**Guarded camera drone for filming indoors**

**Who and why**
- A film service flies its own fleet through houses, halls and workshops cleared of people. It pays for every repair.
- It needs a small four-rotor drone with guarded propellers, flown by live video, that carries a separate filming camera.

**Volume and cost**
- 300 a year.
- Frame parts and their labour: at most €80 a drone. Tooling: at most €5,000.
- The maker is a small model-aircraft workshop. Its moulding tools must be plain two-part ones, without slides.

**Must work with**
- 3.5-inch class: the 90 mm three-blade propellers in stock.
- Battery: 22.2 V six-cell, 1050 mAh, 180 g, XT30 plug.
- Filming camera: 89 x 56 x 17 mm, 60 g, 5 V at 1.5 A.
- Piloting camera: 20 mm wide, two M2 holes a side.
- Video transmitter: 42 mm square, 18 mm high, four M2 on a 25.5 mm square, 12 V.
- Video antenna: 150 mm long, rigid.
- Spare motors fit four M2 on a 12 mm circle; spare flight boards a 30.5 mm square.

**Targets**
- Fits a case 375 x 270 x 150 mm inside, ready to fly, without battery.
- At most 450 g without battery.
- Full thrust at least three times take-off weight.
- 6 minutes' hover, leaving a fifth of the charge.
- Piloting camera tilts from level to 30° up; filming camera from 70° down to 15° up.

**Knocks and handling**
- Takes 50 N on a corner or on the nose, and 30 N when the battery is unplugged.
- A broken propeller guard is changed within 15 minutes, with hand tools and no soldering.

**Environment**
- Dry, dusty interiors, 0 to 35 °C. No rain.

## Design

## What the weight limit asks of four rotors

At the limits, 450 g of drone and 180 g of battery make 630 g. Three times that weight is 0.63 x 9.81 x 3 = 18.5 N, or 4.6 N a rotor. I look for 5 N.

The frame sees 6 N of peak thrust at each motor, 50 N on a corner or the nose, and 30 N on the battery plug. I expect about 575 g at take-off, so a 50 N knock means 50 / 0.575 = 87 m/s², nearly 9 g, on everything mounted.

## An 89 mm camera over the rotors

The filming camera reaches 44.5 mm to each side. The propeller circles come within 18 mm of the centreline. With rotors above the deck, a camera tilted 70° down would lie among the blades. Moving the rotors out to clear it makes the drone 293 mm wide, and the case allows 270. Raising the hinge by 15 mm instead takes the height to 148 mm out of 150.

So the motors hang under the top plate and push. The deck is free for camera and battery, and the plate's ribs lie in the slower air above the blades.

The rotors stand 98 mm apart lengthwise, which leaves 8 mm between blade tips. They stand 126 mm apart across the drone. That lets the nose, 37 mm over its two cheeks, pass the blades with 2.6 mm to spare.

## Flat rings instead of ducts

A duct 25 mm high with a 1.5 mm wall weighs about 11 g, so four add 44 g. That costs some 12% more rotor power in hover, part of which a duct wins back. It also needs a tool over 100 mm across, and one crack scraps it.

I use flat rings, 92 mm inside and 102 outside, cut from sheet. They lie at least 10 mm below the blades. The ring stands 6 mm outside the blade tips, and soft bumpers add 6.8 mm at the corners. Each ring is open toward the spine, where no wall can reach.

## Two floors, 34 mm apart

The top plate carries motors, board, battery and camera. Below it lie two guards, tied by a narrow spine. Ten aluminium standoffs join the floors.

Their length comes from the electronics. The video transmitter stands 18 mm above the spine, and the tips of the board's screws end 4 mm above it. Transmitter and board are turned 45°, so that each side of the board faces a motor and the leads are short.

The standoffs are 5 mm thick. A 50 N push on one held at one end only gives 50 x 34 / 10.7 = 159 MPa beside the M3 thread, under 6061-T6's yield of about 240 MPa. At 4 mm it would be near 400 MPa. The top plate's 7.5 mm outrigger would see 50 x 34 / 11.25 = 151 MPa, though, more than phenolic surely bears. Before release, the guard's share of the push must be worked out, or the outrigger widened.

For the plates I weigh carbon against phenolic laminate. Carbon is about six times as stiff and strong, but costs several times as much. With a frame budget of €80 and guards that will be broken, I choose phenolic: 3 mm for top plate, guards and cheeks, 1.5 mm for the spine. A diagonal motor rib, 10.5 mm wide at its narrow end, sees 6 x 51 / 15.75 = 19 MPa at peak thrust if it works alone. It would bend by about 1.6 mm. That is strong enough against 100 MPa or so for the sheet, but not stiff. If the flight control proves unsteady on it, the top plate must be carbon. The same outlines can be cut in carbon for an operator who flies harder.

## Motors and current

I buy 2006-size outrunners of 1750 rpm per volt and 0.41 ohm. At 10.3 A, 22.2 − 10.3 x 0.41 = 18 V is left, which gives about 31,000 rpm. Torque is 5.46 mN m x 10.3 = 0.056 N m, so the shaft delivers about 185 W. Five newtons through a 90 mm disc needs 90 W in ideal flow, so the propeller may waste half.

The drive is direct. Thrust presses the bell's hub on a bearing's inner ring, and a circlip holds the other end.

Four motors at full throttle draw 41 A. The plug takes 20 A steadily and 40 A for seconds, so the processor caps the current there.

## Two cameras that must hold their angle

The piloting camera sits between two laminate cheeks in soft inserts. Its upper screws are the pivot. The lower ones run in curved slots whose ends stop the tilt at 0 and 35°. Each cheek hooks into the top plate and puts a tab through the guard, and a printed keeper is screwed down beside it.

The filming camera slides into a printed cradle until its rear bump meets a stop and a catch snaps into its vent. Two fingers under the cradle stand between three lugs, and one M5 thumbscrew clamps them all. A knock puts 0.072 kg x 87 x 0.044 m = 0.28 N m on the hinge. Four rubbing faces at 5.6 mm mean radius, with friction of 0.2, hold that with about 60 N of clamping. Fingers on a 15 mm knob give that easily, but closing the lugs takes force too and PA12 creeps, so the grip is to be tested.

## An antenna too tall for the case

Upright, the antenna would end 184 mm above the floor. Leaning back at 30° above level, it ends at 116 mm. Its tube shares a printed holder with the battery plug. A cross screw in the plug's grip groove takes the pull of unplugging, and the holder's sleeves press up against the top plate.

## Wires near blades

Motor leads are taped under the diagonal ribs and soldered to the board from below. The filming camera's lead rises inside the frame and is tied to a post on the hinge base. The loop above the tie is too short to reach a blade. The receiver's antenna lies across the tail, outside the propeller circles.

## Making 300 a year

Top plate, guards and spine are routed in one set-up each, with no tooling. The cheeks are routed too, then drilled and tapped in a jig. Standoffs and the thumbscrew are turned. Mounts that carry load are sintered in PA12, which suits their undercuts and needs no moulds.

Bumpers, corner caps and camera inserts must cushion, so they are moulded in a polyurethane TPE. Four two-part tools make them all. Their long faces have 0.5 to 1° of draft, and the pieces are hollow from one side, with skins of about 1 to 2 mm. Headed aluminium sleeves carry the M3 screws' force past the soft plastic.

Motors, propellers, radios, cameras, plug and fasteners are bought.

## Building it, and changing a guard

Motors, board and leads go under the top plate first, then standoffs, tail and nose. Guards, spine and bumpers close it from below. The hinge and filming camera follow, and the propellers come last.

To change a guard, ten screws come out: two at bumpers, one at the side, one at the nose and six in the spine. The spine need only drop about 6 mm on its leads, and nothing is unsoldered.

## Check against the brief

- **Case:** met. 336 mm long with the filming camera folded forward, 240 wide, and 133 high with it upright.
- **Mass:** met on estimate. I budgeted 345 g; the pieces add up to about 395 g, still to be weighed.
- **Thrust:** 20 N against 5.6 N is 3.5 times, for the seconds that the plug allows 40 A. To be tested.
- **Hover:** about 7 A, so 1.05 x 0.8 / 7 x 60 = 7 minutes. To be tested.
- **Tilts:** met. 0 to 35°, and 81° down to 20° up.
- **Stock parts:** met for propellers, battery plug, cameras, transmitter, antenna and both hole patterns. The converters for their 12 V and 5 V are still to be drawn and load-tested.
- **50 N knocks:** to be tested. As a closed ring, a guard would see 0.18 x 50 x 48.5 / 12.5 = 35 MPa a quarter turn from the corner. It is open, so the true figure is higher, and phenolic is the weak choice here. The open guard, the outriggers and the nose's hooks have to be calculated before release; what fails is widened or goes to carbon.
- **30 N unplugging:** to be tested.
- **Guard change in 15 minutes:** to be tested.
- **Two-part tools:** met.
- **Cost and tooling:** not costed. Phenolic sheet, flat guards, sintered mounts and small moulds serve them. Quotes have yet to be held against the €80 and €5,000.
- **Environment:** the open frame suits dry rooms. Shields keep dust out of the motors' bearings, but not out of the open bells. Heat and dust are to be tested.

These weak spots stay open, and the film service has yet to be asked about them:
- The rings fend off walls, not fingers: the blades are open from the side and from below, and past the plate's ribs from above. Rooms are cleared of people before a flight, and hands stay off until the motors are disarmed and the blades, which have no brake, stand still. If that won't do, the rings need a rim at blade height, and grilles above and below the blades.
- Two sleeves at the tail stand only 1.6 mm from the blade tips. They must be flattened there.
- Above about 10° of tilt the piloting lens's rim stands out past the cheeks, and the filter's pull tab does so even when level. The cheeks must reach further forward.
- The antenna reaches 106 mm behind the bumpers, so it meets a wall first when the drone backs up. It needs a mount that gives.
- Changing a motor needs soldering, unless its leads get plugs.

design.py (build123d, millimetres) builds the pieces and their assembly, and ends with product, the parts list, where each made piece names the folder of its shop programs. Its other words: bodies: what moves as one, the first standing still; joins: how the copies of a body hold; joints: a tree, each at 0 in the pose drawn; holds_by: the pair that keeps a setting, or hand, or load; stops: copies that meet at the end of a range; cables: drawn only; order: each copy with the way it comes from, and how far; show: about six seconds of the product at work; in_place: wound, tied or threaded where it sits; carries: the load of its use; yearly: how many are made in a year; spec: the ratings, loads, sizes and flows of such a product; drives: what moves each axis; tools: tool points with their payload; balances: it walks, flies, swims or balances. Part 1 of 2:

FILE: design.py
"""The nose points to -x."""

from math import acos, atan2, cos, degrees, hypot, radians, sin, sqrt, tan

from build123d import *


# Frame
MOTOR_X, MOTOR_Y = 49, 63
PLATE_T = 3  # top plate, guards and camera discs
BOTTOM_T = 1.5
Z_GUARD = 5
Z_GUARD_TOP = Z_GUARD + PLATE_T
Z_BOTTOM = Z_GUARD - BOTTOM_T
POST_D, POST_L, POST_THREAD = 5, 34, 8
Z_TOP = Z_GUARD_TOP + POST_L  # underside of the top plate
Z_DECK = Z_TOP + PLATE_T
RING_IN, RING_OUT = 46, 51  # radii
CORNER_R, CORNER_ANGLE = 50.5, 53  # corner standoff, from its rotor
CORNER_X = MOTOR_X + CORNER_R * cos(radians(CORNER_ANGLE))
CORNER_Y = MOTOR_Y + CORNER_R * sin(radians(CORNER_ANGLE))
SIDE_Y, INNER_Y = 80, 36.5  # standoffs between the rings
TAIL_X, TAIL_Y = 67.5, 16  # rear standoffs
SEAT_R = 4.5  # the guard's land round a standoff
OUTRIGGER_W = 7.5
NOSE_X, NOSE_Y = -82, 21.5
EAR_X, EAR_Y = -57, 13  # front screws of the bottom plate
SPINE_Y = 14  # half width of the bottom plate
M2_HOLE, M3_HOLE, M5_HOLE = 2.2, 3.2, 5.3
M3_SINK = 6.72  # head of ISO 10642 M3
PRESS_NUT_HOLE = 3.8  # for an M2 broaching nut
TAPPING_HOLE, TAPPING_PILOT = 2.4, 1.7  # for a 2.2 mm tapping screw
RELIEF_R = 0.8  # in corners that take a square tab
STRAP_W, STRAP_T, STRAP_Y = 20, 1.5, 16.25
STRAP_SLOT = (STRAP_W + 2, 3)

# Motor 2006: four M2 on a 12 mm circle, T-mount for the propeller (1.5 mm shaft, two M2 at 5 mm)
MOTOR_PCD, MOTOR_RELIEF = 12, 6.5
BASE_T, BASE_LOBE, TUBE_D, TUBE_TOP = 3, 4.6, 9, 12
BEARING_BORE, BEARING_D, BEARING_W = 3, 7, 3  # 683ZZ
BEARING_Z = (1.5, TUBE_TOP - BEARING_W)
STATOR_D, STATOR_H, STATOR_Z, SLOTS, TOOTH_W = 20, 6, 5.5, 12, 1.5  # insulated laminations of 0.15 mm, 15 turns a tooth in delta
BELL_D, FLUX_BORE, FLUX_Z, RIM_Z, SEAT_Z = 25, 22.9, 5.3, 12, 16
MAGNETS, MAGNET_BORE, MAGNET_ANGLE = 14, 20.5, 16
PROP_SHAFT, PROP_SCREWS, PROP_THREAD = 1.5, 5, 3.1

# Propeller 90 mm, three blades
HUB_D, HUB_H, BLADES = 12, 5.5, 3
TRAILING_EDGE = 0.2
BLADE = [  # radius, trailing edge, leading edge, height of the chord's middle, pitch angle, thickness
    (4.5, -3.4, 3.5, -3, 27, 1.7),
    (9, -5, 5, -3.4, 29, 1.5),
    (15, -6.5, 6.5, -3.8, 26, 1.2),
    (22, -7.2, 7.2, -4.1, 23, 1),
    (30, -6.5, 6, -4.6, 19, 0.8),
    (37, -5.8, 3.8, -5.1, 16, 0.65),
    (42, -5.2, 1, -5.6, 14, 0.5),
    (44.6, -4.8, -2.2, -6, 13, 0.35),
]
CAMBER = 0.04  # of the chord
ROTORS = {  # x, y, hand (1 turns anticlockwise from above), angle of a blade
    "front left": (-MOTOR_X, -MOTOR_Y, 1, 100),
    "rear left": (MOTOR_X, -MOTOR_Y, -1, 16),
    "rear right": (MOTOR_X, MOTOR_Y, 1, 75),
    "front right": (-MOTOR_X, MOTOR_Y, -1, 31),
}

# Bumpers and caps: soft shells, hollow from below
BUMPER_WALL, BUMPER_H, BUMPER_ANGLE, SOLE_CHAMFER = 6.8, 12, 28.5, 0.6
BUMPER_RIBS = (-19, -10, 10, 19)  # angles
CAP_R, CAP_BACK, CAP_LOW, CAP_HIGH = 11.2, 1.5, -5.2, 4.2
SKIN, RIB, DRAFT = 0.9, 0.8, 1  # of the mouldings
SQUEEZE = 0.2  # of a soft floor or flange as it is screwed down
SLIP = 0.3  # play of a print or moulding on what it fits
LIMITER_D, LIMITER_L, LIMITER_HEAD, LIMITER_HEAD_T = 5.4, 1.8, 7, 0.4  # a headed sleeve takes an M3 screw's force past the plastic
BASE_LIMITER_D, BASE_LIMITER_HEAD = 3.8, 5  # the same for M2
LIMITER_H = LIMITER_L + LIMITER_HEAD_T
HEAD_POCKET = LIMITER_HEAD + SLIP

# Piloting camera: 20 mm wide at its M2 holes
DISC_X, DISC_Z, DISC_R, DISC_Y = -86, 25, 20.5, 15.5  # DISC_Y: inner face
DISC_BEVEL = 0.7
HOOK_X, LEDGE_T = (-77, -73), 1.5  # a disc hooks over a ledge in the top plate
FOOT_TAB, FOOT_TAB_L = (-78, -68), 5.5  # and this tab, through the guard, keeps it there
TAB_PLAY = 0.05  # each side
NOSE_SCREW, NOSE_BOSS = (-77.5, 12.8), (7, 7.5)  # draws a keeper, and with it the disc, down on the guard; the boss's length and height
LOBE_R, LOBE_X, LOBE_Z = 8.3, 4, 1  # the insert's two lobes, from the disc's centre
INSERT_SCREW_Z, KEEPER_T = 12, 2
INSERT_GRIP = 0.15  # a soft insert is so much larger all round than its seat
FLANGE_W, FLANGE_T, SHOULDER = 1.2, 1.2, 0.6  # the keeper pinches its flange on the disc; it steps in toward the camera
PILOT_X, PILOT_Z, PILOT_TILT, PILOT_RANGE = -89.5, 29.5, 8, 35
PILOT_W, PILOT_H, PILOT_SCREWS = 20, 23, 8.5
PILOT_FRONT, PILOT_HOOD, PILOT_BACK = -12.5, -8.5, 11

# Action camera, its cradle and its M5 hinge; the camera's x and z from the hinge
HINGE_X, HINGE_Z, ACTION_TILT = -53.5, 58.5, 6
ACTION_RANGE = (-81, 20)  # from level: folded forward on its base, to leaning on the strap
FOOT_X, FOOT_Y, FOOT_R, FOOT_H, BASE_SKIN = (-66.5, -38), 18.5, 5.2, 4.4, 1.8
LUG_R, LUG_T, FINGER_Y, FINGER_T, FINGER_R = 10, 3, 4.3, 4.2, 8.5
LUG_Y = FINGER_Y + (FINGER_T + SLIP) / 2 + LUG_T  # outer faces of the lugs, which are thin enough to close on the fingers
BOSS_Y, NUT_D, NUT_L = 13, 6, 6  # knob and nut bear on the bosses of these fixed lugs; the nut is an M5 heat-set insert
KNOB_D, KNOB_L = 15, 20
KNOB_BORE, KNOB_FLOOR, LID_D, LID_T = 13, 2, 13.6, 0.8  # hollow, and closed by a lid
KNOB_FACE_D, KNOB_GAP = 11, 0.5  # the face that bears on the lug
STUD_D, STUD_L, STUD_THREAD = 5, 26, 8
LEAD_D, LEAD_AT, LEAD_TIE_Z = 2, (-35, 8), 53  # the action camera's lead rises inside the frame, and is tied to a post on the base
LEAD_POST = (2, 3)
CAM_FRONT, CAM_SEAM, CAM_BACK, CAM_BUMP, BUMP_Y = -8.2, 1.2, 8.6, 15.5, -12
CAM_W, CAM_LOW, CAM_HIGH, CAM_WALL = 89, 15.5, 71.5, 1
LENS_Y, LENS_Z, FILTER_D, FILTER_L = -26, 54.5, 33, 7
SCREEN_Y, SCREEN_Z, SCREEN_W, SCREEN_H, SCREEN_SUNK, BEZEL = 22.5, 48.5, 37, 40, 1, 2.5
SINK_Y, SINK_Z = (-43, -14), (17, 40)
VENT_Y, VENT_Z = (24, 27), (49, 61)  # in the camera's back
CRADLE_W, CRADLE_WALL, CRADLE_GAP = 38, 2, 0.4  # the gap lies behind and above the camera
STRIP_Y, RAIL = (BUMP_Y, 8), (1.5, 2.5)  # the back strip, whose edge stops the camera, and its two rails
HOLLOW = 1  # of the pockets inside the cradle's walls
TONGUE_W, TONGUE_T, TONGUE_END, BARB = 9, 1.3, 30, 0.8  # the tapered catch snaps into the vent; a finger lifts its end
LINER_W, LINER_H, LINER_Z, LINER_T, LINER_SEAT = 12, 33, 45, 1.5, 1  # foam, squeezed by a third behind and above the camera

# Tail
ANTENNA_X, ANTENNA_Z, ANTENNA_ANGLE = 73, 33, 30
STEM_D, STEM_L, RADOME_D, RADOME_L = 5, 129, 20.5, 22
MAST_D, MAST_L = 10, 54
COAX_WAY = 4.2  # passes the antenna's straight MMCX plug; the stem stops on its rim
SLEEVE_D, WEB_X = 7.8, (TAIL_X + 1.5, TAIL_X + 3.5)
XT30_X, XT30_W, XT30_T, XT30_PINS = 63.5, 10.2, 5.2, 5  # XT30U plug
XT30_Z, XT30_BODY, XT30_CUPS = 34.5, 10.4, 3.3
XT30_GROOVE = (XT30_T / 2 + 0.5, 1.8)  # a cross screw lies in the plug's grip groove and takes the pull of unplugging
PLUG_SCREW_L = 19  # its thread holds in a boss beyond the plug
COLLAR_L, COLLAR_W, COLLAR_TOP = 10, 16, 46.4
SHELF_H, SHELF_END, SHELF_W, SHELF_SKIN = 8.4, 109, 26, 1
Z_SHELF = Z_GUARD_TOP + SHELF_H - SHELF_SKIN  # the modules are taped on here
GPS_X, GPS_W, GPS_H = 98.5, 18, 6
RECEIVER_X, RECEIVER_SIZE = 77.5, (11, 18, 3.5)
DIPOLE_X, DIPOLE_Z, DIPOLE_D, DIPOLE_L = 89, 9.7, 3, 60  # half a wave; however its arms are bent, they end short of the blades

# Electronics, turned 45 degrees; the board has the 30.5 mm pattern, the video unit the 25.5 mm one
BOARD_W, BOARD_T, BOARD_HOLES, BOARD_HOLE, BOARD_Z = 46, 1.6, 30.5, 4, 33.5
BOARD_CORNER = 26  # from the centre to the clipped corners
BOARD_TAB = (33.5, 11)  # reach and half width of the battery tab
STACK_R = BOARD_HOLES / 2 / cos(radians(45))
PHASE_R, PHASE_ALONG, PHASE_HOLE = 21.4, (-10.9, -0.9, 10.9), 1.3  # plated holes for a motor's leads, which are soldered from below
BATTERY_PAD, CAPACITOR_PAD = (29.5, 7.2), (27, 2.5)
BATTERY_HOLE, CAPACITOR_HOLE = 2.4, 0.8
NARROW_BAY, WIDE_BAY = ((a + b) / 2 for a, b in zip(PHASE_ALONG, PHASE_ALONG[1:]))  # sockets lie between those holes
VTX_W, VTX_H, VTX_HOLES = 42, 18, 25.5
VTX_SUPPLY_SOCKET, VTX_CAMERA_SOCKET, VTX_ANTENNA_SOCKET = (135, WIDE_BAY, 12.5), (225, -12, 12), (315, 12, 9)  # side, place along it, height
VTX_SOCKET_L, VTX_JACK = 4, 3  # a socket's depth, and the antenna jack's length
NUT_H = 2.4  # ISO 4032 M3
GROMMET_LOW = 1.8
CAPACITOR_D, CAPACITOR_L, CAPACITOR_X = 10, 16, 29
CAPACITOR_Z = BOARD_Z - CAPACITOR_D / 2
PAD_X, PAD_W, PAD_T = (-32, 36), 42, 2
GRIP_X, GRIP_W = (-29, 33), 28
TIE_X, TIE_W, TIE_T = 48, 2.5, 1
RIB_Y = (15, 22.5)  # the ribs that the ties go round
SPINE_TIE_X, COAX_Y, COAX_D = -46, -4, 2.2  # a tie round the spine and the piloting camera's cable
WIRE_D, TAPE_FROM, TAPE_TO = 1.5, 19, 34  # a motor's leads are taped under its rib, so far from its axis
BUCKLE_AT = (0, 23.2, 68)

UP = (Align.CENTER, Align.CENTER, Align.MIN)
DOWN = (Align.CENTER, Align.CENTER, Align.MAX)
SIDES = (-1, 1)
CORNERS = [(sx, sy) for sx in SIDES for sy in SIDES]
CORNER_POSTS = [(sx * CORNER_X, sy * CORNER_Y) for sx, sy in CORNERS]
SIDE_POSTS = [(0, s * SIDE_Y) for s in SIDES]
BAY_POSTS = [(0, s * INNER_Y) for s in SIDES] + [(TAIL_X, s * TAIL_Y) for s in SIDES]
EARS = [(EAR_X, s * EAR_Y) for s in SIDES]
INSERT_SCREWS = [(0, LOBE_Z + s * INSERT_SCREW_Z) for s in SIDES]
FEET = [(x, s * FOOT_Y) for x in FOOT_X for s in SIDES]


def polar(r, angle):
    return r * cos(radians(angle)), r * sin(radians(angle))


STACK = [polar(STACK_R, a) for a in range(0, 360, 90)]
SUNK = SIDE_POSTS + BAY_POSTS + STACK
VTX_SCREWS = [polar(VTX_HOLES / 2 / cos(radians(45)), a) for a in range(0, 360, 90)]
MOTOR_SCREWS = [polar(MOTOR_PCD / 2, a) for a in range(0, 360, 90)]
LINER_SEATS = [  # each faces the camera
    Plane((CAM_BACK + LINER_SEAT, sum(STRIP_Y) / 2, LINER_Z), (0, 1, 0), (-1, 0, 0)).location,
    Plane((0, 0, CAM_HIGH + LINER_SEAT), (1, 0, 0), (0, 0, -1)).location,
]


def rounded(corners):
    """A face from corners (x, y) or (x, y, radius)."""
    points = [Vector(c[0], c[1]) for c in corners]
    turns = []
    for k, c in enumerate(corners):
        p, r = points[k], c[2] if len(c) > 2 else 0
        a, b = (points[k - 1] - p).normalized(), (points[(k + 1) % len(points)] - p).normalized()
        half = acos(a.dot(b)) / 2
        turns.append((p + a * (r / tan(half)), p + (a + b).normalized() * (r / sin(half) - r), p + b * (r / tan(half))) if r else (p,))
    edges = []
    for turn, following in zip(turns, turns[1:] + turns[:1]):
        edges += [Edge.make_three_point_arc(*turn)] if len(turn) > 1 else []
        edges += [Edge.make_line(turn[-1], following[0])] if (turn[-1] - following[0]).length > 1e-6 else []
    face = Face(Wire(edges))
    return face if face.normal_at().Z > 0 else -face


def flipped(corners, sx=1, sy=1):
    return [(sx * c[0], sy * c[1], *c[2:]) for c in corners]


def both_sides(half):
    return half + flipped(half, sy=-1)[::-1]


def span(x, y, r=0):
    """A rectangle between two x and two y."""
    return rounded([(x[0], y[0], r), (x[1], y[0], r), (x[1], y[1], r), (x[0], y[1], r)])


def across(y):
    """The side view's plane at y; it extrudes toward -y."""
    return Plane.XZ.offset(-y)


def bulge(grow=0):
    """The ring's swelling round a standoff on +x, tangent to the ring."""
    flank = degrees(acos((RING_OUT - SEAT_R) / CORNER_R))
    apex = CORNER_R + (SEAT_R + grow) / cos(radians(flank))
    return rounded([(0, 0), polar(RING_OUT + grow, -flank), (apex, 0, SEAT_R + grow), polar(RING_OUT + grow, flank)])


def tab_slot(tab, y, ends=(0, 1)):
    """The slot for a tab of a camera disc, with the corners relieved at these ends."""
    xs, ys = (tab[0] - TAB_PLAY, tab[1] + TAB_PLAY), (y - PLATE_T / 2 - TAB_PLAY, y + PLATE_T / 2 + TAB_PLAY)
    step = RELIEF_R * 0.6
    with BuildSketch() as slot:
        add(span(xs, ys, RELIEF_R))
        with Locations([(xs[end] + step * (1 - 2 * end), v) for end in ends for v in (ys[0] + step, ys[1] - step)]):
            Circle(RELIEF_R)
    return slot.sketch


def hook_pockets():
    """The recesses in the top plate in which the discs' hooks lie flush."""
    return [tab_slot((HOOK_X[0] - 1, HOOK_X[1]), s * (DISC_Y + PLATE_T / 2), ends=[1]) for s in SIDES]


# ---------------------------------------------------------------- carbon plates


def make_top_plate():
    ux, uy = polar(1, CORNER_ANGLE)
    half = OUTRIGGER_W / 2
    beside = lambda along, off: (MOTOR_X + along * ux + off * uy, MOTOR_Y + along * uy - off * ux)
    outrigger = [(59.5, 56, 12), (*beside(12.5, half), 10), (*beside(CORNER_R + half, half), half), (*beside(CORNER_R + half, -half), half), (*beside(9.8, -half), 8), (38, 73, 30)]
    nose = [(-79, 8, 6), (NOSE_X, 12, 3), (NOSE_X, NOSE_Y, 1.5), (-71, NOSE_Y, 2), (-70.5, 36, 30), (-66, 48, 20)]
    notch_x, notch_y = XT30_X - COLLAR_L / 2 - SLIP, COLLAR_W / 2 + SLIP
    tail = [(66, 44, 30), (69.5, 29, 30), (70, 21, 3), (72.5, 16, 4), (69, notch_y, 1.5), (notch_x, notch_y, 1.5)]
    front_window = [(-65, RIB_Y[1], 2), (-23.5, RIB_Y[1], 2), (-53, 55.5, 5), (-64, 41, 20)]
    rear_window = [(63, RIB_Y[1], 3), (23.5, RIB_Y[1], 2), (52.5, 56, 5), (62.5, 41, 20)]
    side_window = [(3.5, 76, 3), (4, 38, 30), (10, 23, 2), (40, 65, 6)]
    with BuildPart() as plate:
        with BuildSketch():
            add(rounded(both_sides(nose + flipped(outrigger, -1) + [(0, SIDE_Y + 5, 12)] + outrigger[::-1] + tail)))
            for s in SIDES:
                for window in (front_window, rear_window, side_window, flipped(side_window, -1)):
                    add(rounded(flipped(window, sy=s)), mode=Mode.SUBTRACT)
                with Locations((NOSE_X, s * (DISC_Y + PLATE_T / 2))):  # a disc slides in from the front
                    SlotCenterToCenter(2 * (HOOK_X[0] - NOSE_X), PLATE_T + 2 * TAB_PLAY, mode=Mode.SUBTRACT)
                with Locations((0, s * STRAP_Y)):
                    RectangleRounded(*STRAP_SLOT, 1.1, mode=Mode.SUBTRACT)
            add(span((-72, -60), (-12, 12), 4), mode=Mode.SUBTRACT)
            add(span((42, 53), (-RIB_Y[0], RIB_Y[0]), 3), mode=Mode.SUBTRACT)
            add(span((-53, -28), (-12, 12), 5), mode=Mode.SUBTRACT)  # under the hinge base
            add(span((-16, 16), (-10.5, 10.5), 4), mode=Mode.SUBTRACT)  # under the pad
            add(span((27, 37), (-14, 14), 4), mode=Mode.SUBTRACT)
        extrude(amount=PLATE_T)
        with BuildSketch(Plane.XY.offset(LEDGE_T)):
            add(hook_pockets())
        extrude(amount=PLATE_T, mode=Mode.SUBTRACT)
        with Locations([(sx * MOTOR_X, sy * MOTOR_Y) for sx, sy in CORNERS]):
            Hole(MOTOR_RELIEF / 2)
            with Locations(MOTOR_SCREWS):
                Hole(M2_HOLE / 2)
        with Locations(CORNER_POSTS):
            Hole(M3_HOLE / 2)
        with Locations([(x, y, PLATE_T) for x, y in SUNK]):
            CounterSinkHole(M3_HOLE / 2, M3_SINK / 2, counter_sink_angle=90)
        with Locations(FEET):
            Hole(PRESS_NUT_HOLE / 2)
    return plate.part


def make_guard():
    """The right pair of rings, open toward the spine, and the spoke between them; turned over, it is the left one."""
    rotors = (-MOTOR_X, MOTOR_Y), (MOTOR_X, MOTOR_Y)
    tail = Location(rotors[1], degrees(atan2(TAIL_Y - MOTOR_Y, TAIL_X - MOTOR_X)))
    ear_end, ear_edge = EAR_X + 5, EAR_Y - SEAT_R
    with BuildPart() as guard:
        with BuildSketch() as plan:
            with Locations(*rotors):
                Circle(RING_OUT)
            fillet(plan.vertices().filter_by_position(Axis.X, -1, 1).sort_by(Axis.Y)[-1], 6)
            with Locations(Location(rotors[1], CORNER_ANGLE), Location(rotors[0], 180 - CORNER_ANGLE), tail):
                add(bulge())
            add(rounded([(NOSE_X, 30), (NOSE_X, ear_edge, 4), (ear_end, ear_edge, 4.5), (ear_end, 30)]))  # carries a camera disc
            with Locations(*rotors):
                Circle(RING_IN, mode=Mode.SUBTRACT)
            add(rounded([(ear_end, -5), tuple((tail * Pos(70, 0)).position)[:2], rotors[1], (ear_end, MOTOR_Y)]), mode=Mode.SUBTRACT)  # the open side
            with Locations(tail * Pos(CORNER_R, 0)):
                Circle(SEAT_R)
            add(rounded([(-SEAT_R, SIDE_Y), (-SEAT_R, INNER_Y - SEAT_R, SEAT_R), (SEAT_R, INNER_Y - SEAT_R, SEAT_R), (SEAT_R, SIDE_Y)]))  # spoke
            fillet([v for v in plan.vertices() if abs(abs(v.X) - SEAT_R) < 0.01 and v.Y > MOTOR_Y], 20)
            fillet([v for v in plan.vertices() if abs(v.X - NOSE_X) < 0.01 and v.Y > 20 or abs(v.X - ear_end) < 0.01 and v.Y > EAR_Y], 3)
            add(tab_slot(FOOT_TAB, DISC_Y + PLATE_T / 2), mode=Mode.SUBTRACT)
        extrude(amount=PLATE_T)
        with Locations([p for p in CORNER_POSTS + SIDE_POSTS + BAY_POSTS if p[1] > 0]):
            Hole(M3_HOLE / 2)
        with Locations((EAR_X, EAR_Y)):
            Hole(PRESS_NUT_HOLE / 2)
        with Locations(NOSE_SCREW):
            Hole(TAPPING_HOLE / 2)
    return guard.part


def make_bottom_plate():
    """The spine, which ties the guards' ends and spokes together."""
    arm = [(SEAT_R, INNER_Y + SEAT_R, 4), (7.5, 18, 18), (33, SPINE_Y, 30)]
    half = [(EAR_X - SEAT_R, EAR_Y + SEAT_R, 4), (-54, EAR_Y + SEAT_R, 4), (-50, SPINE_Y, 4)] + flipped(arm, -1)[::-1] + arm + [(58, SPINE_Y, 15), (TAIL_X + SEAT_R, 23, 4)]
    with BuildPart() as plate:
        with BuildSketch():
            add(rounded(both_sides(half)))
            RectangleRounded(28, 28, 7, mode=Mode.SUBTRACT)  # cools the video unit
            for window in ((-57, -49), (-43, -23), (23, 43), (47, 67)):
                add(span(window, (-8.5, 8.5), 3), mode=Mode.SUBTRACT)
        extrude(amount=BOTTOM_T)
        with Locations(BAY_POSTS):
            Hole(M3_HOLE / 2)
        with Locations(VTX_SCREWS + EARS):
            Hole(M2_HOLE / 2)
    return plate.part


def lobes(grow):
    """The figure of eight in which an insert sits, about the disc's centre."""
    r, waist = LOBE_R + grow, 2.5 - grow
    turn = degrees(acos(LOBE_X / (r + waist)))
    x, z = polar(r, turn)
    x, neck = LOBE_X - x, (r + waist) * sin(radians(turn)) - waist
    with BuildSketch() as eight:
        with BuildLine():
            for s in SIDES:
                ThreePointArc((s * x, LOBE_Z + z), (s * (LOBE_X + r), LOBE_Z), (s * x, LOBE_Z - z))
                ThreePointArc((-x, LOBE_Z + s * z), (0, LOBE_Z + s * neck), (x, LOBE_Z + s * z))
        make_face()
    return eight.sketch


def insert_seat(grow):
    """The lobes, with the notch at their rear."""
    with BuildSketch() as seat:
        add(lobes(grow))
        with Locations((LOBE_X + LOBE_R + 1, LOBE_Z)):
            Circle(1.6 - grow, mode=Mode.SUBTRACT)
        fillet([v for v in seat.vertices() if v.X > LOBE_X + LOBE_R - 1 and abs(v.Y - LOBE_Z) > 0.1], 1 + grow)
    return seat.sketch


def make_camera_disc():
    """Flat, about its centre; y is up in the craft."""
    top, foot = Z_TOP - DISC_Z, Z_GUARD_TOP - DISC_Z
    nose = NOSE_X - DISC_X - 0.1
    hook, foot_tab = [x - DISC_X for x in HOOK_X], [x - DISC_X for x in FOOT_TAB]
    step, throat = RELIEF_R * 0.6, LEDGE_T + TAB_PLAY
    with BuildPart() as disc:
        with BuildSketch() as side:
            Circle(DISC_R)
            add(span((-30, 30), (top + PLATE_T, 30)), mode=Mode.SUBTRACT)
            add(span((hook[0], 30), (top, 30)), mode=Mode.SUBTRACT)
            add(span((nose, 30), (-30, foot)), mode=Mode.SUBTRACT)
            add(rounded([(nose, 8), (nose, top), (15, top, 0.5), (15, top - 2, 1), (20, top - 5, 0.5), (14, top - 6.5)]))  # shoulder and horn
            add(rounded([(nose, -8), (nose, foot), (23, foot, 0.5), (23, foot + 3.5, 1), (12, foot + 3.5)]))  # foot
            fillet([v for v in side.vertices() if v.X > 14 and abs(hypot(v.X, v.Y) - DISC_R) < 0.001 and abs(v.Y) > 5], 1)
            add(span((0, hook[1]), (top, top + PLATE_T)))
            with Locations((hook[0] + 5, top + throat / 2)):  # throat of the hook
                SlotCenterToCenter(10, throat, mode=Mode.SUBTRACT)
            add(rounded([(foot_tab[0], foot), (foot_tab[0], foot - FOOT_TAB_L, 1), (foot_tab[1], foot - FOOT_TAB_L, 1), (foot_tab[1], foot)]))
            with Locations([(x, foot - step) for x in (nose + step, foot_tab[0] - step, foot_tab[1] + step)]):
                Circle(RELIEF_R, mode=Mode.SUBTRACT)
            add(insert_seat(0), mode=Mode.SUBTRACT)
            SlotArc(Edge.make_circle(16.5, start_angle=-50, end_angle=46), 2, mode=Mode.SUBTRACT)  # crescent
        extrude(amount=PLATE_T)
        rim = lambda p: p.Y > top + PLATE_T - 0.01 or p.X < 0 and hypot(p.X, p.Y) > DISC_R - 0.01
        chamfer([e for e in disc.edges() if abs((e @ 0).Z - (e @ 1).Z) < 0.01 and rim(e @ 0.5)], DISC_BEVEL)
        with Locations(INSERT_SCREWS):
            Hole(1)  # M2
    return disc.part


# ---------------------------------------------------------------- turned pieces


def make_standoff():
    with BuildPart() as post:
        Cylinder(POST_D / 2, POST_L, align=UP)
        chamfer(post.edges().filter_by(GeomType.CIRCLE), 0.2)
        Cylinder(1.5, POST_THREAD, align=UP, mode=Mode.SUBTRACT)  # M3
        Hole(1.25)
        with Locations((0, 0, POST_L)):
            Cylinder(1.5, POST_THREAD, align=DOWN, mode=Mode.SUBTRACT)
    return post.part


def make_thumb_knob():
    """A knurled cup in one piece with its stud, whose end is threaded M5; it bears on z = 0."""
    with BuildPart() as knob:
        with Locations((0, 0, KNOB_GAP)):
            Cylinder(KNOB_D / 2, KNOB_L - KNOB_GAP, align=UP)
        chamfer(knob.edges().filter_by(GeomType.CIRCLE), 0.3)
        Cylinder(KNOB_FACE_D / 2, KNOB_GAP, align=UP)
        Cylinder(STUD_D / 2, STUD_L, align=DOWN)
        chamfer(knob.edges().group_by(Axis.Z)[0], 0.6)
        with Locations((0, 0, KNOB_L)):
            CounterBoreHole(KNOB_BORE / 2, LID_D / 2, LID_T, KNOB_L - KNOB_FLOOR)
    return knob.part


def make_knob_lid():
    with BuildPart() as lid:
        Cylinder(LID_D / 2 - 0.03, LID_T, align=UP)
        chamfer(lid.edges().filter_by(GeomType.CIRCLE), 0.1)
    return lid.part


# ---------------------------------------------------------------- soft mouldings


def guard_edge(grow):
    """The ring's outline with its swelling on +x, grown outward."""
    with BuildSketch() as edge:
        Circle(RING_OUT + grow)
        add(bulge(grow))
    return edge.sketch


def bumper_body(inset):
    """The bumper's outside; inset by its skin, its hollow."""
    apex, bore = inset / sin(radians(BUMPER_ANGLE)), RING_IN + SLIP + inset
    with BuildPart() as body:
        extrude(guard_edge(BUMPER_WALL - inset), amount=BUMPER_H - 1.3 * inset, taper=DRAFT)
        fillet(body.edges().group_by(Axis.Z)[-1], 5.2 - 1.3 * inset)
        if not inset:
            chamfer(body.edges().group_by(Axis.Z)[0], SOLE_CHAMFER)
        with BuildSketch():
            with Locations((apex, 0)):
                Polygon((0, 0), polar(80, -BUMPER_ANGLE), polar(80, BUMPER_ANGLE), align=None)
        extrude(amount=BUMPER_H + 1, taper=DRAFT, mode=Mode.INTERSECT)
        on_end = lambda p: abs(degrees(atan2(p.Y, p.X - apex))) > BUMPER_ANGLE - 0.5 and p.X > 40
        fillet(body.edges().filter_by(lambda e: on_end(e @ 0) and on_end(e @ 1) and (e @ 0.5).Z > 2.5), 2.2 - inset)
        with BuildSketch(Plane.XY.offset(Z_GUARD - inset)):  # the guard lies here
            add(guard_edge(SLIP + inset))
        extrude(amount=BUMPER_H, taper=-DRAFT, mode=Mode.SUBTRACT)
        with BuildSketch():
            Circle(bore)
        extrude(amount=BUMPER_H, taper=-DRAFT, mode=Mode.SUBTRACT)
    return body.part


def make_bumper():
    """About its rotor's axis, with the standoff on +x."""
    with BuildPart() as hollow:
        add(bumper_body(SKIN))
        with BuildSketch(Plane.XY.offset(BUMPER_H)):
            with Locations([Location(polar(CORNER_R, a), a) for a in BUMPER_RIBS]):
                Rectangle(30, RIB + 0.2)
            with Locations((CORNER_R, 0)):
                Circle(HEAD_POCKET / 2 + SKIN + 0.2)
        extrude(amount=-BUMPER_H, taper=DRAFT / 2, mode=Mode.SUBTRACT)
    with BuildPart() as bumper:
        add(bumper_body(0))
        add(hollow.part, mode=Mode.SUBTRACT)
        with BuildSketch():
            with Locations((CORNER_R, 0)):
                Circle(HEAD_POCKET / 2 + SKIN)
        extrude(amount=Z_GUARD, taper=DRAFT)
        with Locations((CORNER_R, 0)):
            Hole(LIMITER_D / 2)
            Cylinder(HEAD_POCKET / 2, Z_GUARD - LIMITER_L - SQUEEZE, align=UP, mode=Mode.SUBTRACT)
    return bumper.part


def make_corner_cap():
    """About its screw, on the plate's upper face; +x is outward."""
    lean = 10 * tan(radians(DRAFT))
    with BuildPart() as cap:
        with BuildSketch(Plane.XZ):
            add(rounded([(0, CAP_LOW), (CAP_R, CAP_LOW, 4.5), (CAP_R, CAP_HIGH - 2.5, 4), (CAP_R - 2.5, CAP_HIGH), (0, CAP_HIGH)]))
        revolve(axis=Axis.Z)
        with BuildSketch(Plane.XZ):  # its back
            add(rounded([(lean - CAP_BACK, -10), (-CAP_BACK, 0, 20), (lean - CAP_BACK, 10), (-20, 10), (-20, -10)]))
        extrude(amount=2 * CAP_R, both=True, mode=Mode.SUBTRACT)
        fillet(cap.edges().filter_by(lambda e: max((e @ t).X for t in (0, 0.5, 1)) < 0 and abs((e @ 0.5).Y) > 7 and (e @ 0.5).Z < CAP_HIGH - 1.5 and (e @ 0.5).X > -CAP_BACK - 0.01), 1.5)
        with BuildSketch():
            Circle(HEAD_POCKET / 2 + 1.5)
        extrude(amount=CAP_HIGH, taper=DRAFT)
        with BuildSketch():  # the outrigger's tip and the standoff lie here
            with Locations((-10, 0)):
                SlotCenterToCenter(20, OUTRIGGER_W + 2 * SLIP)
        extrude(amount=CAP_LOW, taper=-DRAFT, mode=Mode.SUBTRACT)
        for s in SIDES:  # two hollows and a rib between them
            with BuildSketch(Plane.XY.offset(CAP_HIGH - 2)):
                SlotArc(Edge.make_circle(7.5, start_angle=s * 47 - 25.5, end_angle=s * 47 + 25.5), 4.4)
            extrude(amount=CAP_LOW - CAP_HIGH, taper=-DRAFT, mode=Mode.SUBTRACT)
        with Locations((0, 0, CAP_HIGH)):
            CounterBoreHole(LIMITER_D / 2, HEAD_POCKET / 2, CAP_HIGH - LIMITER_L - SQUEEZE)
    return cap.part


def camera_insert(hand):
    """About the disc's centre; z = 0 lies on the disc's inner face, and z * hand points outward."""
    pivot, reach = Vector(PILOT_X - DISC_X, PILOT_Z - DISC_Z), DISC_Y - PILOT_W / 2
    swing = Edge.make_circle(PILOT_SCREWS, Plane(pivot), -90 - PILOT_RANGE, -90)
    with BuildPart() as insert:
        extrude(insert_seat(INSERT_GRIP), amount=hand * PLATE_T)
        chamfer(insert.edges().group_by(Axis.Z)[-(hand > 0)], 0.3)
        extrude(lobes(FLANGE_W), amount=-hand * FLANGE_T)
        extrude(lobes(-SHOULDER), amount=-hand * reach, taper=DRAFT)  # passes the keeper and bears on the camera
        with BuildSketch(Plane.XY.offset(hand * (PLATE_T - FLANGE_T))):  # hollow from the camera's side, between the screws
            add(rounded([(-1, -4.2, 1), (4, -5.9, 5), (10.2, -3.5, 5), (10.2, 5.5, 5), (4, 7.9, 5), (-1, 6.2, 1), (-1, 2, 1.5), (-6, 2, 1.5), (-6, 7.3, 0.8), (-10.2, 4.5, 4), (-10.2, -0.2, 1), (-5.5, -1.6, 2), (-1, -1.6, 1.2)]))
        extrude(amount=-hand * (PLATE_T + reach), taper=-DRAFT / 2, mode=Mode.SUBTRACT)
        with BuildSketch():
            SlotArc(swing, M2_HOLE)  # its ends stop the tilt
            with Locations((4.8, LOBE_Z)):
                SlotOverall(6, 2.6)  # for cameras with one screw a side
            with Locations(pivot):
                Circle(M2_HOLE / 2)
        extrude(amount=10, both=True, mode=Mode.SUBTRACT)
    return insert.part


def make_left_insert():
    return camera_insert(1)


def make_right_insert():
    return camera_insert(-1)


# ---------------------------------------------------------------- printed pieces


def insert_keeper(hand):
    """Screwed to a disc's inner face and down on the guard; it lies as its insert does."""
    wide, high, ear = LOBE_X + LOBE_R + 2.4, LOBE_R + 2.4, INSERT_SCREW_Z + 3.3
    quarter = [(wide, high, 9), (3.5, high, 1.5), (3.5, ear, 3.2)]
    x, inward, foot = NOSE_SCREW[0] - DISC_X, DISC_Y - NOSE_SCREW[1], Z_GUARD_TOP - DISC_Z
    boss = (x - NOSE_BOSS[0] / 2, x + NOSE_BOSS[0] / 2)
    with BuildPart() as keeper:
        with BuildSketch():
            with Locations((0, LOBE_Z)):
                add(rounded(both_sides(quarter + flipped(quarter, -1)[::-1])))
            add(rounded([(0, LOBE_Z), (0, foot + 4), (boss[0], foot), (boss[1], foot), (boss[1], LOBE_Z)]))
            add(lobes(SLIP - SHOULDER), mode=Mode.SUBTRACT)
        extrude(amount=-hand * KEEPER_T)
        extrude(span(boss, (foot, foot + NOSE_BOSS[1])), amount=-hand * 2 * inward)
        extrude(lobes(FLANGE_W + SLIP), amount=-hand * (FLANGE_T - SQUEEZE), mode=Mode.SUBTRACT)
        with Locations(INSERT_SCREWS):
            Hole(M2_HOLE / 2)
        with Locations(Location((x, foot, -hand * inward), (-90, 0, 0))):
            Cylinder(TAPPING_PILOT / 2, NOSE_BOSS[1], align=UP, mode=Mode.SUBTRACT)
    return keeper.part


def make_left_keeper():
    return insert_keeper(1)


def make_right_keeper():
    return insert_keeper(-1)


def make_hinge_base():
    """On the deck, under the hinge."""
    high = HINGE_Z - Z_DECK
    front, rear = (x - HINGE_X for x in FOOT_X)
    feet = [(x - HINGE_X, y) for x, y in FEET]
    post, neck = (LEAD_AT[0] - HINGE_X - (LEAD_D + LEAD_POST[0]) / 2, LEAD_AT[1]), LEAD_TIE_Z - Z_DECK + TIE_W / 2 + SLIP
    with BuildPart() as base:
        with BuildSketch() as plan:
            add(span((front, rear), (-FOOT_Y - 1.5, FOOT_Y + 1.5)))
            with Locations(feet):
                Circle(FOOT_R)
            fillet([v for v in plan.vertices() if abs(v.Y) < FOOT_Y - 2 or abs(abs(v.Y) - FOOT_Y - 1.5) < 0.01], 3)
        extrude(amount=FOOT_H)
        with BuildSketch():  # hollow sole
            add(span((front + 2.5, rear - 2.5), (-FOOT_Y + 0.5, FOOT_Y - 0.5)))
            with Locations(feet):
                Circle(FOOT_R + 1, mode=Mode.SUBTRACT)
        extrude(amount=FOOT_H - BASE_SKIN, mode=Mode.SUBTRACT)
        with BuildSketch(Plane.XZ):  # lugs
            with Locations((0, high)):
                Circle(LUG_R)
                Polygon((front, FOOT_H - high), (rear - 1, FOOT_H - high), polar(LUG_R, 22), polar(LUG_R, 164), align=None)
        extrude(amount=LUG_Y, both=True)
        for s, boss_r in ((-1, KNOB_D / 2 + 0.5), (1, NUT_D)):
            with BuildSketch(across(s * FINGER_Y)):
                add(span((-20, 20), (FOOT_H, 30)))
            extrude(amount=(FINGER_T + SLIP) / 2, both=True, mode=Mode.SUBTRACT)
            with BuildSketch(across(s * LUG_Y)):
                with Locations((0, high)):
                    Circle(boss_r)
            extrude(amount=-s * (BOSS_Y - LUG_Y), taper=15)
        with Locations(Location((0, BOSS_Y, high), (-90, 0, 0))):
            CounterBoreHole(M5_HOLE / 2, NUT_D / 2, NUT_L)
        with Locations(post):  # its head keeps the tie on
            Box(*LEAD_POST, neck, align=UP)
        with Locations((*post, neck)):
            Box(LEAD_POST[0], LEAD_POST[1] + 2, 1.2, align=UP)
        with Locations([(*p, FOOT_H) for p in feet]):
            CounterBoreHole((BASE_LIMITER_D + SLIP) / 2, (BASE_LIMITER_HEAD + 2 * SLIP) / 2, FOOT_H - LIMITER_L)
    return base.part


def make_cradle():
    """About the hinge. The liners press the camera on the front wall and the floor; stop and catch hold it sideways."""
    room = span((CAM_FRONT, CAM_BACK + CRADLE_GAP), (CAM_LOW, CAM_HIGH + CRADLE_GAP))
    front, back, low, high = CAM_FRONT - CRADLE_WALL, CAM_BACK + CRADLE_GAP + CRADLE_WALL, CAM_LOW - CRADLE_WALL, CAM_HIGH + CRADLE_GAP + CRADLE_WALL
    inner, catch = CAM_BACK + CRADLE_GAP, VENT_Y[1] - SLIP
    with BuildPart() as cradle:
        with BuildSketch(Plane.XZ):
            add(rounded([(front, low, 1), (back, low, 1), (back, high, 3), (front, high, 3)]))
        extrude(amount=CRADLE_W / 2, both=True)
        fillet(cradle.edges().filter_by(lambda e: abs((e @ 0.5).Y) > 1), 0.7)
        extrude(Plane.XZ * room, amount=CRADLE_W / 2, both=True, mode=Mode.SUBTRACT)
        extrude(across(0.5 - CRADLE_W / 2) * room, amount=0.5, taper=-45, mode=Mode.SUBTRACT)  # lead-in
        with BuildSketch(Plane.YZ):  # clear of screen and filter
            add(span((3.5, 30), (28, 69), 2.5))
            with Locations((LENS_Y, LENS_Z)):
                Circle(FILTER_D / 2 + 0.5)
        extrude(amount=front, mode=Mode.SUBTRACT)
        with BuildSketch(Plane.YZ.offset(CAM_FRONT)):  # hollows inside the front wall
            add(span((-16.5, 16.5), (17.5, 26), 1.5))
            add(span((-16.5, 1.5), (20, 35.5), 1.5))
            add(span((-7, 1.5), (20, 69), 1.5))
        extrude(amount=-HOLLOW, mode=Mode.SUBTRACT)
        with BuildSketch(Plane.XY.offset(CAM_LOW)):  # and in the floor, beside the fingers
            for s in SIDES:
                add(span((CAM_FRONT + 1.5, CAM_BACK - 1.5), (s * 8.5, s * 16.5), 1.5))
        extrude(amount=-HOLLOW, mode=Mode.SUBTRACT)
        with BuildSketch(Plane.YZ):  # clear of the lens housing and the supply socket
            add(span((-30, STRIP_Y[0]), (19, 69), 2.5))
            add(span((STRIP_Y[1], 30), (19, 69), 2.5))
            for window in ((19, 26.5), (63.5, 69)):
                add(span((STRIP_Y[0] + 4, STRIP_Y[1] - 4), window, 2.5))
        extrude(amount=back, mode=Mode.SUBTRACT)
        with BuildSketch(Plane.XZ):
            Polygon((back, low + 1), (back + RAIL[1], low + 6), (back + RAIL[1], high - 8), (back, high - 3), align=None)
        rail = extrude(amount=RAIL[0] / 2, both=True, mode=Mode.PRIVATE)
        with Locations((0, STRIP_Y[0] + RAIL[0] / 2), (0, STRIP_Y[1] - RAIL[0] / 2)):
            add(rail)
        for seat in LINER_SEATS:
            with BuildSketch(Plane(seat)):
                RectangleRounded(LINER_W + 2 * SLIP, LINER_H + 2 * SLIP, 1)
            extrude(amount=LINER_T, mode=Mode.SUBTRACT)
        with BuildSketch(Plane.XY.offset(sum(VENT_Z) / 2)):  # tongue, with a ramp toward the camera's way in and a square catch behind it
            Polygon(
                (inner, STRIP_Y[1]), (back, STRIP_Y[1]), (inner + TONGUE_T, catch), (inner + 2 * TONGUE_T, TONGUE_END), (inner + TONGUE_T, TONGUE_END),
                (inner, catch + 0.5), (inner, catch), (CAM_BACK - BARB, catch), (CAM_BACK - BARB, catch - 0.6), (inner, catch - 2.8), align=None,
            )
        extrude(amount=TONGUE_W / 2, both=True)
        for s in SIDES:
            with BuildSketch(across(s * FINGER_Y)):
                Circle(FINGER_R)
                Polygon((-FINGER_R, 0), (FINGER_R, 0), (back - 1, low), (front + 1, low), align=None)
                Circle(M5_HOLE / 2, mode=Mode.SUBTRACT)
            extrude(amount=FINGER_T / 2, both=True)
    return cradle.part


def mast_plane(along=0):
    """Across the antenna, so far from its foot."""
    x, z = polar(1, ANTENNA_ANGLE)
    return Plane((ANTENNA_X + along * x, 0, ANTENNA_Z + along * z), (0, 1, 0), (x, 0, z))


def sleeves():
    with BuildSketch() as pair:
        with Locations([(TAIL_X, s * TAIL_Y) for s in SIDES]):
            Circle(SLEEVE_D / 2)
        add(span(WEB_X, (-TAIL_Y, TAIL_Y)))
    return pair.sketch


def make_tail_holder():
    """In the craft's coordinates: antenna tube and battery plug, on the rear standoffs."""
    low, collar = Z_GUARD_TOP + SHELF_H, XT30_Z - 2
    cross = (XT30_X - XT30_GROOVE[0], XT30_Z + XT30_GROOVE[1])
    with BuildPart() as holder:
        with BuildSketch(Plane.XY.offset(low)):
            add(sleeves())
        extrude(amount=Z_TOP - low)
        with BuildSketch(Plane.YZ.offset(WEB_X[0])):  # lets the cooling air out
            add(span((-9, 9), (low + 2.5, collar - 3), 3))
        extrude(amount=WEB_X[1] - WEB_X[0], mode=Mode.SUBTRACT)
        with BuildSketch(Plane.XY.offset(collar)):  # the web is thicker where it bears collar and mast
            add(span((TAIL_X - 1, WEB_X[1]), (-TAIL_Y, TAIL_Y)))
        extrude(amount=Z_TOP - collar)
        with BuildSketch(Plane.XY.offset(collar)):
            with Locations((XT30_X, 0)):
                RectangleRounded(COLLAR_L, COLLAR_W, 1.5)
        extrude(amount=COLLAR_TOP - collar)
        with BuildSketch(Plane.XY.offset(collar)):  # it is slimmer under the plate
            add(span((0, XT30_X - XT30_T / 2 - 1.3), (-COLLAR_W, COLLAR_W)))
        extrude(amount=Z_TOP - collar, mode=Mode.SUBTRACT)
        with BuildSketch(across(-COLLAR_W / 2)):  # boss of the cross screw
            with Locations(cross):
                Circle(2.4)
        extrude(amount=-PLUG_SCREW_L)
        with BuildSketch(mast_plane(-5.5)):
            Circle(MAST_D / 2)
        extrude(amount=MAST_L + 5.5)
        with BuildSketch(mast_plane(6)):  # seam
            with Locations(polar(MAST_D / 2, 195)):
                Circle(0.3)
        extrude(amount=MAST_L, mode=Mode.SUBTRACT)
        with BuildSketch(mast_plane()):
            Circle((STEM_D + SLIP) / 2)
        extrude(amount=MAST_L, mode=Mode.SUBTRACT)
        with BuildSketch(mast_plane(16)):  # the stem bears at both ends only
            Circle(MAST_D / 2 - 1.4)
        extrude(amount=MAST_L - 22, mode=Mode.SUBTRACT)
        with BuildSketch(mast_plane()):  # way of the coaxial cable
            Circle(COAX_WAY / 2)
        extrude(amount=-12, mode=Mode.SUBTRACT)
        with Locations((XT30_X, 0, XT30_Z)):
            Box(XT30_T + SLIP, XT30_W + SLIP, 20, align=UP, mode=Mode.SUBTRACT)
            Box(XT30_T - 1, XT30_W - 1.4, 10, align=DOWN, mode=Mode.SUBTRACT)
        with Locations(Location((cross[0], -COLLAR_W / 2, cross[1]), (90, 0, 0))):
            CounterBoreHole(TAPPING_PILOT / 2, TAPPING_HOLE / 2, (COLLAR_W + XT30_W) / 2 + SLIP, PLUG_SCREW_L)
        with Locations([(TAIL_X, s * TAIL_Y, low) for s in SIDES]):
            Cylinder((POST_D + SLIP) / 2, POST_L, align=UP, mode=Mode.SUBTRACT)
    return holder.part


def make_gps_holder():
    """In the craft's coordinates: a hood for the receiver, its antenna and the satellite module."""
    inside = SHELF_W / 2 - SHELF_SKIN
    with BuildPart() as holder:
        with BuildSketch(Plane.XY.offset(Z_GUARD_TOP)):
            add(sleeves())
            add(span((WEB_X[0], SHELF_END), (-SHELF_W / 2, SHELF_W / 2), 2))
        extrude(amount=SHELF_H)
        with BuildSketch(Plane.XY.offset(Z_SHELF)):  # open below, and toward the leads
            add(span((WEB_X[1] + 0.5, SHELF_END - SHELF_SKIN), (-inside, inside), 1))
            add(span((TAIL_X, GPS_X), (-8, 8)))
        extrude(amount=-SHELF_H, mode=Mode.SUBTRACT)
        with Locations([(DIPOLE_X, s * (SHELF_W / 2 - 1.25), Z_SHELF) for s in SIDES]):  # two clips
            Box(6, 2.5, Z_SHELF - DIPOLE_Z + 3, align=DOWN)
        with BuildSketch(Plane.XZ):  # the antenna snaps in from below
            with Locations((DIPOLE_X, DIPOLE_Z)):
                Circle(DIPOLE_D / 2 + 0.05)
                Polygon((-1.15, 0), (-1.15, -1.5), (-1.8, -3.5), (1.8, -3.5), (1.15, -1.5), (1.15, 0), align=None)
        extrude(amount=SHELF_W, both=True, mode=Mode.SUBTRACT)
        with Locations([(TAIL_X, s * TAIL_Y, Z_GUARD_TOP) for s in SIDES]):
            Cylinder((POST_D + SLIP) / 2, SHELF_H, align=UP, mode=Mode.SUBTRACT)
    return holder.part


# ---------------------------------------------------------------- pads, board


def make_battery_pad():
    """Notched for the strap."""
    notch = STRAP_SLOT[0] / 2 + 0.5
    with BuildPart() as pad:
        with BuildSketch():
            add(rounded(both_sides([(PAD_X[0], PAD_W / 2, 3), (-notch, PAD_W / 2, 1), (-notch, GRIP_W / 2, 1), (notch, GRIP_W / 2, 1), (notch, PAD_W / 2, 1), (PAD_X[1], PAD_W / 2, 3)])))
        extrude(amount=PAD_T)
    return pad.part


def make_battery_grip():
    with BuildPart() as grip:
        extrude(span(GRIP_X, (-GRIP_W / 2, GRIP_W / 2), 2), amount=PAD_T)
    return grip.part


def make_cradle_liner():
    with BuildPart() as liner:
        with BuildSketch():
            RectangleRounded(LINER_W, LINER_H, 1)
        extrude(amount=LINER_T)
    return liner.part


def make_control_board():
    """Square to its own axes; the battery tab is at the corner (+x, -y)."""
    with BuildPart() as board:
        with BuildSketch() as plan:
            Rectangle(BOARD_W, BOARD_W)
            Rectangle(2 * BOARD_CORNER, 2 * BOARD_CORNER, rotation=45, mode=Mode.INTERSECT)
            with Locations(Rotation(0, 0, -45)):
                add(span((0, BOARD_TAB[0]), (-BOARD_TAB[1], BOARD_TAB[1])))
            fillet(plan.vertices(), 1.5)
            with GridLocations(BOARD_HOLES, BOARD_HOLES, 2, 2):
                Circle(BOARD_HOLE / 2, mode=Mode.SUBTRACT)
            for (x, y), d in ((BATTERY_PAD, BATTERY_HOLE), (CAPACITOR_PAD, CAPACITOR_HOLE)):
                with Locations(Rotation(0, 0, -45)), Locations((x, y), (x, -y)):
                    Circle(d / 2, mode=Mode.SUBTRACT)
            with PolarLocations(0, 4), Locations([(PHASE_R, along) for along in PHASE_ALONG]):
                Circle(PHASE_HOLE / 2, mode=Mode.SUBTRACT)
        extrude(amount=BOARD_T)
    return board.part


# ---------------------------------------------------------------- bought: the motor, from its mounting face toward the propeller


def make_motor_base():
    with BuildPart() as base:
        with BuildSketch() as plan:
            Circle(TUBE_D / 2 + 1)
            for turn in (0, 90):
                SlotCenterToCenter(MOTOR_PCD, BASE_LOBE, rotation=turn)
        extrude(amount=BASE_T)
        Cylinder(TUBE_D / 2, TUBE_TOP, align=UP)
        Cylinder(TUBE_D / 2 + 0.4, STATOR_Z, align=UP)  # shoulder under the stator
        Hole(BEARING_D / 2 - 0.5)
        Cylinder(BEARING_D / 2, BEARING_Z[0] + BEARING_W, align=UP, mode=Mode.SUBTRACT)
        with Locations((0, 0, BEARING_Z[1])):
            Cylinder(BEARING_D / 2, BEARING_W, align=UP, mode=Mode.SUBTRACT)
        with Locations(MOTOR_SCREWS):
            Cylinder(1, BASE_T, align=UP, mode=Mode.SUBTRACT)
    return base.part

def make_motor_stator():
    """The stack of laminations."""
    with BuildPart() as stator:
        with BuildSketch(Plane.XY.offset(STATOR_Z)):
            Circle(STATOR_D / 2)
            Circle(STATOR_D / 2 - 0.7, mode=Mode.SUBTRACT)
            with PolarLocations(STATOR_D / 2, SLOTS, 180 / SLOTS):
                Rectangle(2.4, 1.2, mode=Mode.SUBTRACT)
            with PolarLocations(7.3, SLOTS):
                Rectangle(4.6, TOOTH_W)
            Circle(TUBE_D / 2 + 1)
            Circle(TUBE_D / 2, mode=Mode.SUBTRACT)
        extrude(amount=STATOR_H)
    return stator.part


def make_motor_winding():
    """Twelve coils, and the ring of their links."""
    with BuildPart() as coil:
        with BuildSketch(Plane.YZ.offset(5.6)):
            with Locations((0, STATOR_Z + STATOR_H / 2)):
                RectangleRounded(2.8, STATOR_H + 1.8, 1.1)
        with BuildSketch(Plane.YZ.offset(9)):
            with Locations((0, STATOR_Z + STATOR_H / 2)):
                RectangleRounded(4.2, STATOR_H + 2.8, 1.8)
        loft()
        with Locations((7.3, 0, STATOR_Z)):
            Box(5, TOOTH_W, STATOR_H, align=UP, mode=Mode.SUBTRACT)
    with BuildPart() as winding:
        with PolarLocations(0, SLOTS):
            add(coil.part)
        with BuildSketch(Plane.XY.offset(STATOR_Z - 1.3)):
            Circle(6.6)
            Circle(5.9, mode=Mode.SUBTRACT)
        extrude(amount=0.8)
    return winding.part


def ring(outside, inside, height, z=0):
    with BuildPart() as part:
        with BuildSketch(Plane.XY.offset(z)):
            Circle(outside / 2)
            Circle(inside / 2, mode=Mode.SUBTRACT)
        extrude(amount=height)
    return part.part


def make_bearing_outer_ring():
    return ring(BEARING_D, 4.4, BEARING_W)


def make_bearing_inner_ring():
    return ring(4.3, BEARING_BORE, BEARING_W)


def make_motor_shaft():
    with BuildPart() as shaft:
        with BuildSketch(Plane.XZ):
            r, nose = BEARING_BORE / 2, PROP_SHAFT / 2
            Polygon((0, 0), (r, 0), (r, 0.55), (1.15, 0.55), (1.15, 1.2), (r, 1.2), (r, SEAT_Z - 3), (nose, SEAT_Z - 3), (nose, SEAT_Z + 4.8), (nose - 0.2, SEAT_Z + 5), (0, SEAT_Z + 5), align=None)
        revolve(axis=Axis.Z)
    return shaft.part


def make_motor_washer():
    return ring(4.2, BEARING_BORE, 0.3, BEARING_Z[0] - 0.3)


def make_motor_circlip():
    with BuildPart() as clip:
        add(ring(6, 2.3, 0.6, 0.6))
        with Locations((2, 0)):
            Box(4, 2, 4, mode=Mode.SUBTRACT)
    return clip.part


def make_motor_bell():
    with BuildPart() as bell:
        with BuildSketch(Plane.XZ):
            r, bore = BELL_D / 2, FLUX_BORE / 2
            Polygon(
                (PROP_SHAFT / 2, SEAT_Z), (5, SEAT_Z), (5.5, SEAT_Z - 0.6), (r - 2, SEAT_Z - 1.2), (r, RIM_Z + 1.7), (r, RIM_Z), (bore, RIM_Z), (bore, RIM_Z - 0.4),
                (bore - 0.9, RIM_Z - 0.4), (bore - 0.9, RIM_Z + 1.4), (4.5, RIM_Z + 1.4), (4, RIM_Z + 0.6), (2.1, RIM_Z + 0.6), (2.1, TUBE_TOP), (BEARING_BORE / 2, TUBE_TOP),
                (BEARING_BORE / 2, SEAT_Z - 3), (PROP_SHAFT / 2, SEAT_Z - 3), align=None,
            )
        revolve(axis=Axis.Z)
        with BuildSketch(Plane.XY.offset(RIM_Z)):  # windows between six spokes
            with PolarLocations(0, 6, 30):
                add(rounded([(5.6, -1.9, 1), (9.8, -4.3, 1), (9.8, 4.3, 1), (5.6, 1.9, 1)]))
        extrude(amount=SEAT_Z, mode=Mode.SUBTRACT)
        with Locations([(s * PROP_SCREWS / 2, 0, SEAT_Z) for s in SIDES]):
            Cylinder(1, PROP_THREAD, align=DOWN, mode=Mode.SUBTRACT)
    return bell.part


def make_motor_flux_ring():
    return ring(BELL_D, FLUX_BORE, RIM_Z - FLUX_Z, FLUX_Z)


def make_motor_magnet():
    with BuildPart() as magnet:
        with BuildSketch(Plane.XZ):
            add(span((MAGNET_BORE / 2, FLUX_BORE / 2), (STATOR_Z, STATOR_Z + STATOR_H)))
        revolve(axis=Axis.Z, revolution_arc=MAGNET_ANGLE)
    return magnet.part


# ---------------------------------------------------------------- bought: propellers


def blade_section(row, hand):
    """A cambered aerofoil with a round nose; t runs from the nose to the trailing edge."""
    r, trail, lead, z, angle, thick = row
    chord, stations = lead - trail, (0.04, 0.15, 0.4, 0.7, 1)
    middle = lambda t: z + (0.5 - t) * chord * tan(radians(angle)) + 4 * CAMBER * chord * t * (1 - t)
    point = lambda t, rise: Vector(r, hand * (lead - t * chord), middle(t) + rise * (1.3 * thick * sqrt(t) * (1 - t) + t * TRAILING_EDGE / 2))
    points = [point(t, 1) for t in stations[::-1]] + [point(0, 0)] + [point(t, -1) for t in stations]
    return Face(Wire([Edge.make_spline(points, parameters=list(range(len(points)))), Edge.make_line(points[-1], points[0])]))


def propeller(hand):
    """Hangs from its seat at z = 0 and blows downward."""
    with BuildPart() as blade:
        loft([blade_section(row, hand) for row in BLADE])
    with BuildPart() as prop:
        Cylinder(HUB_D / 2, HUB_H, align=DOWN)
        with PolarLocations(0, BLADES):
            add(blade.part)
        Hole(PROP_SHAFT / 2 + 0.02)
        with Locations([(s * PROP_SCREWS / 2, 0) for s in SIDES] + [(0, s * 3.1) for s in SIDES]):  # two screws; two more holes core the hub
            Hole(M2_HOLE / 2)
    return prop.part


def make_propeller_ccw():
    return propeller(1)


def make_propeller_cw():
    return propeller(-1)


# ---------------------------------------------------------------- bought: cameras


def lens_plane(x):
    return Plane((x, 0, -PILOT_SCREWS / 2), (0, 1, 0), (1, 0, 0))


def make_pilot_camera():
    """About its upper screws."""
    with BuildPart() as camera:
        with BuildSketch(lens_plane(PILOT_HOOD)):
            RectangleRounded(PILOT_W, PILOT_H, 3)
        extrude(amount=PILOT_BACK - PILOT_HOOD)
        chamfer(camera.edges().group_by(Axis.X)[-1], 1.5)
        with BuildSketch(lens_plane(PILOT_FRONT)):  # filter frame
            RectangleRounded(24, PILOT_H + 0.6, 7)
        extrude(amount=PILOT_HOOD - PILOT_FRONT)
        with BuildSketch(Plane.XY.offset(-(PILOT_SCREWS + PILOT_H + 0.6) / 2)):  # its pull tab
            add(span((PILOT_FRONT - 4.3, PILOT_HOOD), (-4, 4), 1.5))
        extrude(amount=1.5)
        with BuildSketch(lens_plane(PILOT_FRONT - 1)):
            Circle(10)
        extrude(amount=1)
        with BuildSketch(lens_plane(PILOT_FRONT - 1)):
            Circle(8.5)
        extrude(amount=4, mode=Mode.SUBTRACT)
        for s in SIDES:
            with BuildSketch(across(s * PILOT_W / 2)):
                with Locations((0, 0), (0, -PILOT_SCREWS)):
                    Circle(1)
            extrude(amount=s * 4, mode=Mode.SUBTRACT)
    return camera.part


def make_pilot_lens():
    with BuildPart() as lens:
        with BuildSketch(lens_plane(PILOT_FRONT + 3)):
            Circle(8.5)
        extrude(amount=-4.5)
        fillet(lens.edges().group_by(Axis.X)[0], 1.8)
    return lens.part


def camera_face(inset=0):
    return span((-CAM_W / 2 + inset, CAM_W / 2 - inset), (CAM_LOW + inset, CAM_HIGH - inset), 1.5 if not inset else 0.5)


def side_vents(x):
    with BuildSketch(across(-CAM_W / 2 + CAM_WALL)) as vents:
        with Locations([(x, 32 + 11 * k) for k in range(4)]):
            Circle(1.1)
    return vents.sketch


def make_action_front_shell():
    """About the hinge, like all parts of the action camera."""
    with BuildPart() as shell:
        with BuildSketch(Plane.YZ.offset(CAM_FRONT)):
            add(camera_face())
        extrude(amount=CAM_SEAM - CAM_FRONT)
        fillet(shell.edges().group_by(Axis.X)[0], 0.9)
        with BuildSketch(Plane.YZ.offset(CAM_FRONT + CAM_WALL)):
            add(camera_face(CAM_WALL))
        extrude(amount=10, mode=Mode.SUBTRACT)
        with BuildSketch(Plane.YZ.offset(CAM_FRONT)):
            with Locations((SCREEN_Y, SCREEN_Z)):
                RectangleRounded(SCREEN_W, SCREEN_H, 1.5)
            with Locations((LENS_Y, LENS_Z)):
                Circle(10)
            add(span(SINK_Y, SINK_Z))
        extrude(amount=CAM_WALL, mode=Mode.SUBTRACT)
        with BuildSketch(across(-CAM_W / 2)):  # the side steps back beside the fins
            Polygon((CAM_FRONT, CAM_LOW), (CAM_FRONT + 3.5, CAM_LOW), (CAM_FRONT + 3.5, 32), (CAM_FRONT, 43), align=None)
        extrude(amount=-0.6, mode=Mode.SUBTRACT)
        extrude(side_vents(-1.6), amount=CAM_WALL, mode=Mode.SUBTRACT)
    return shell.part
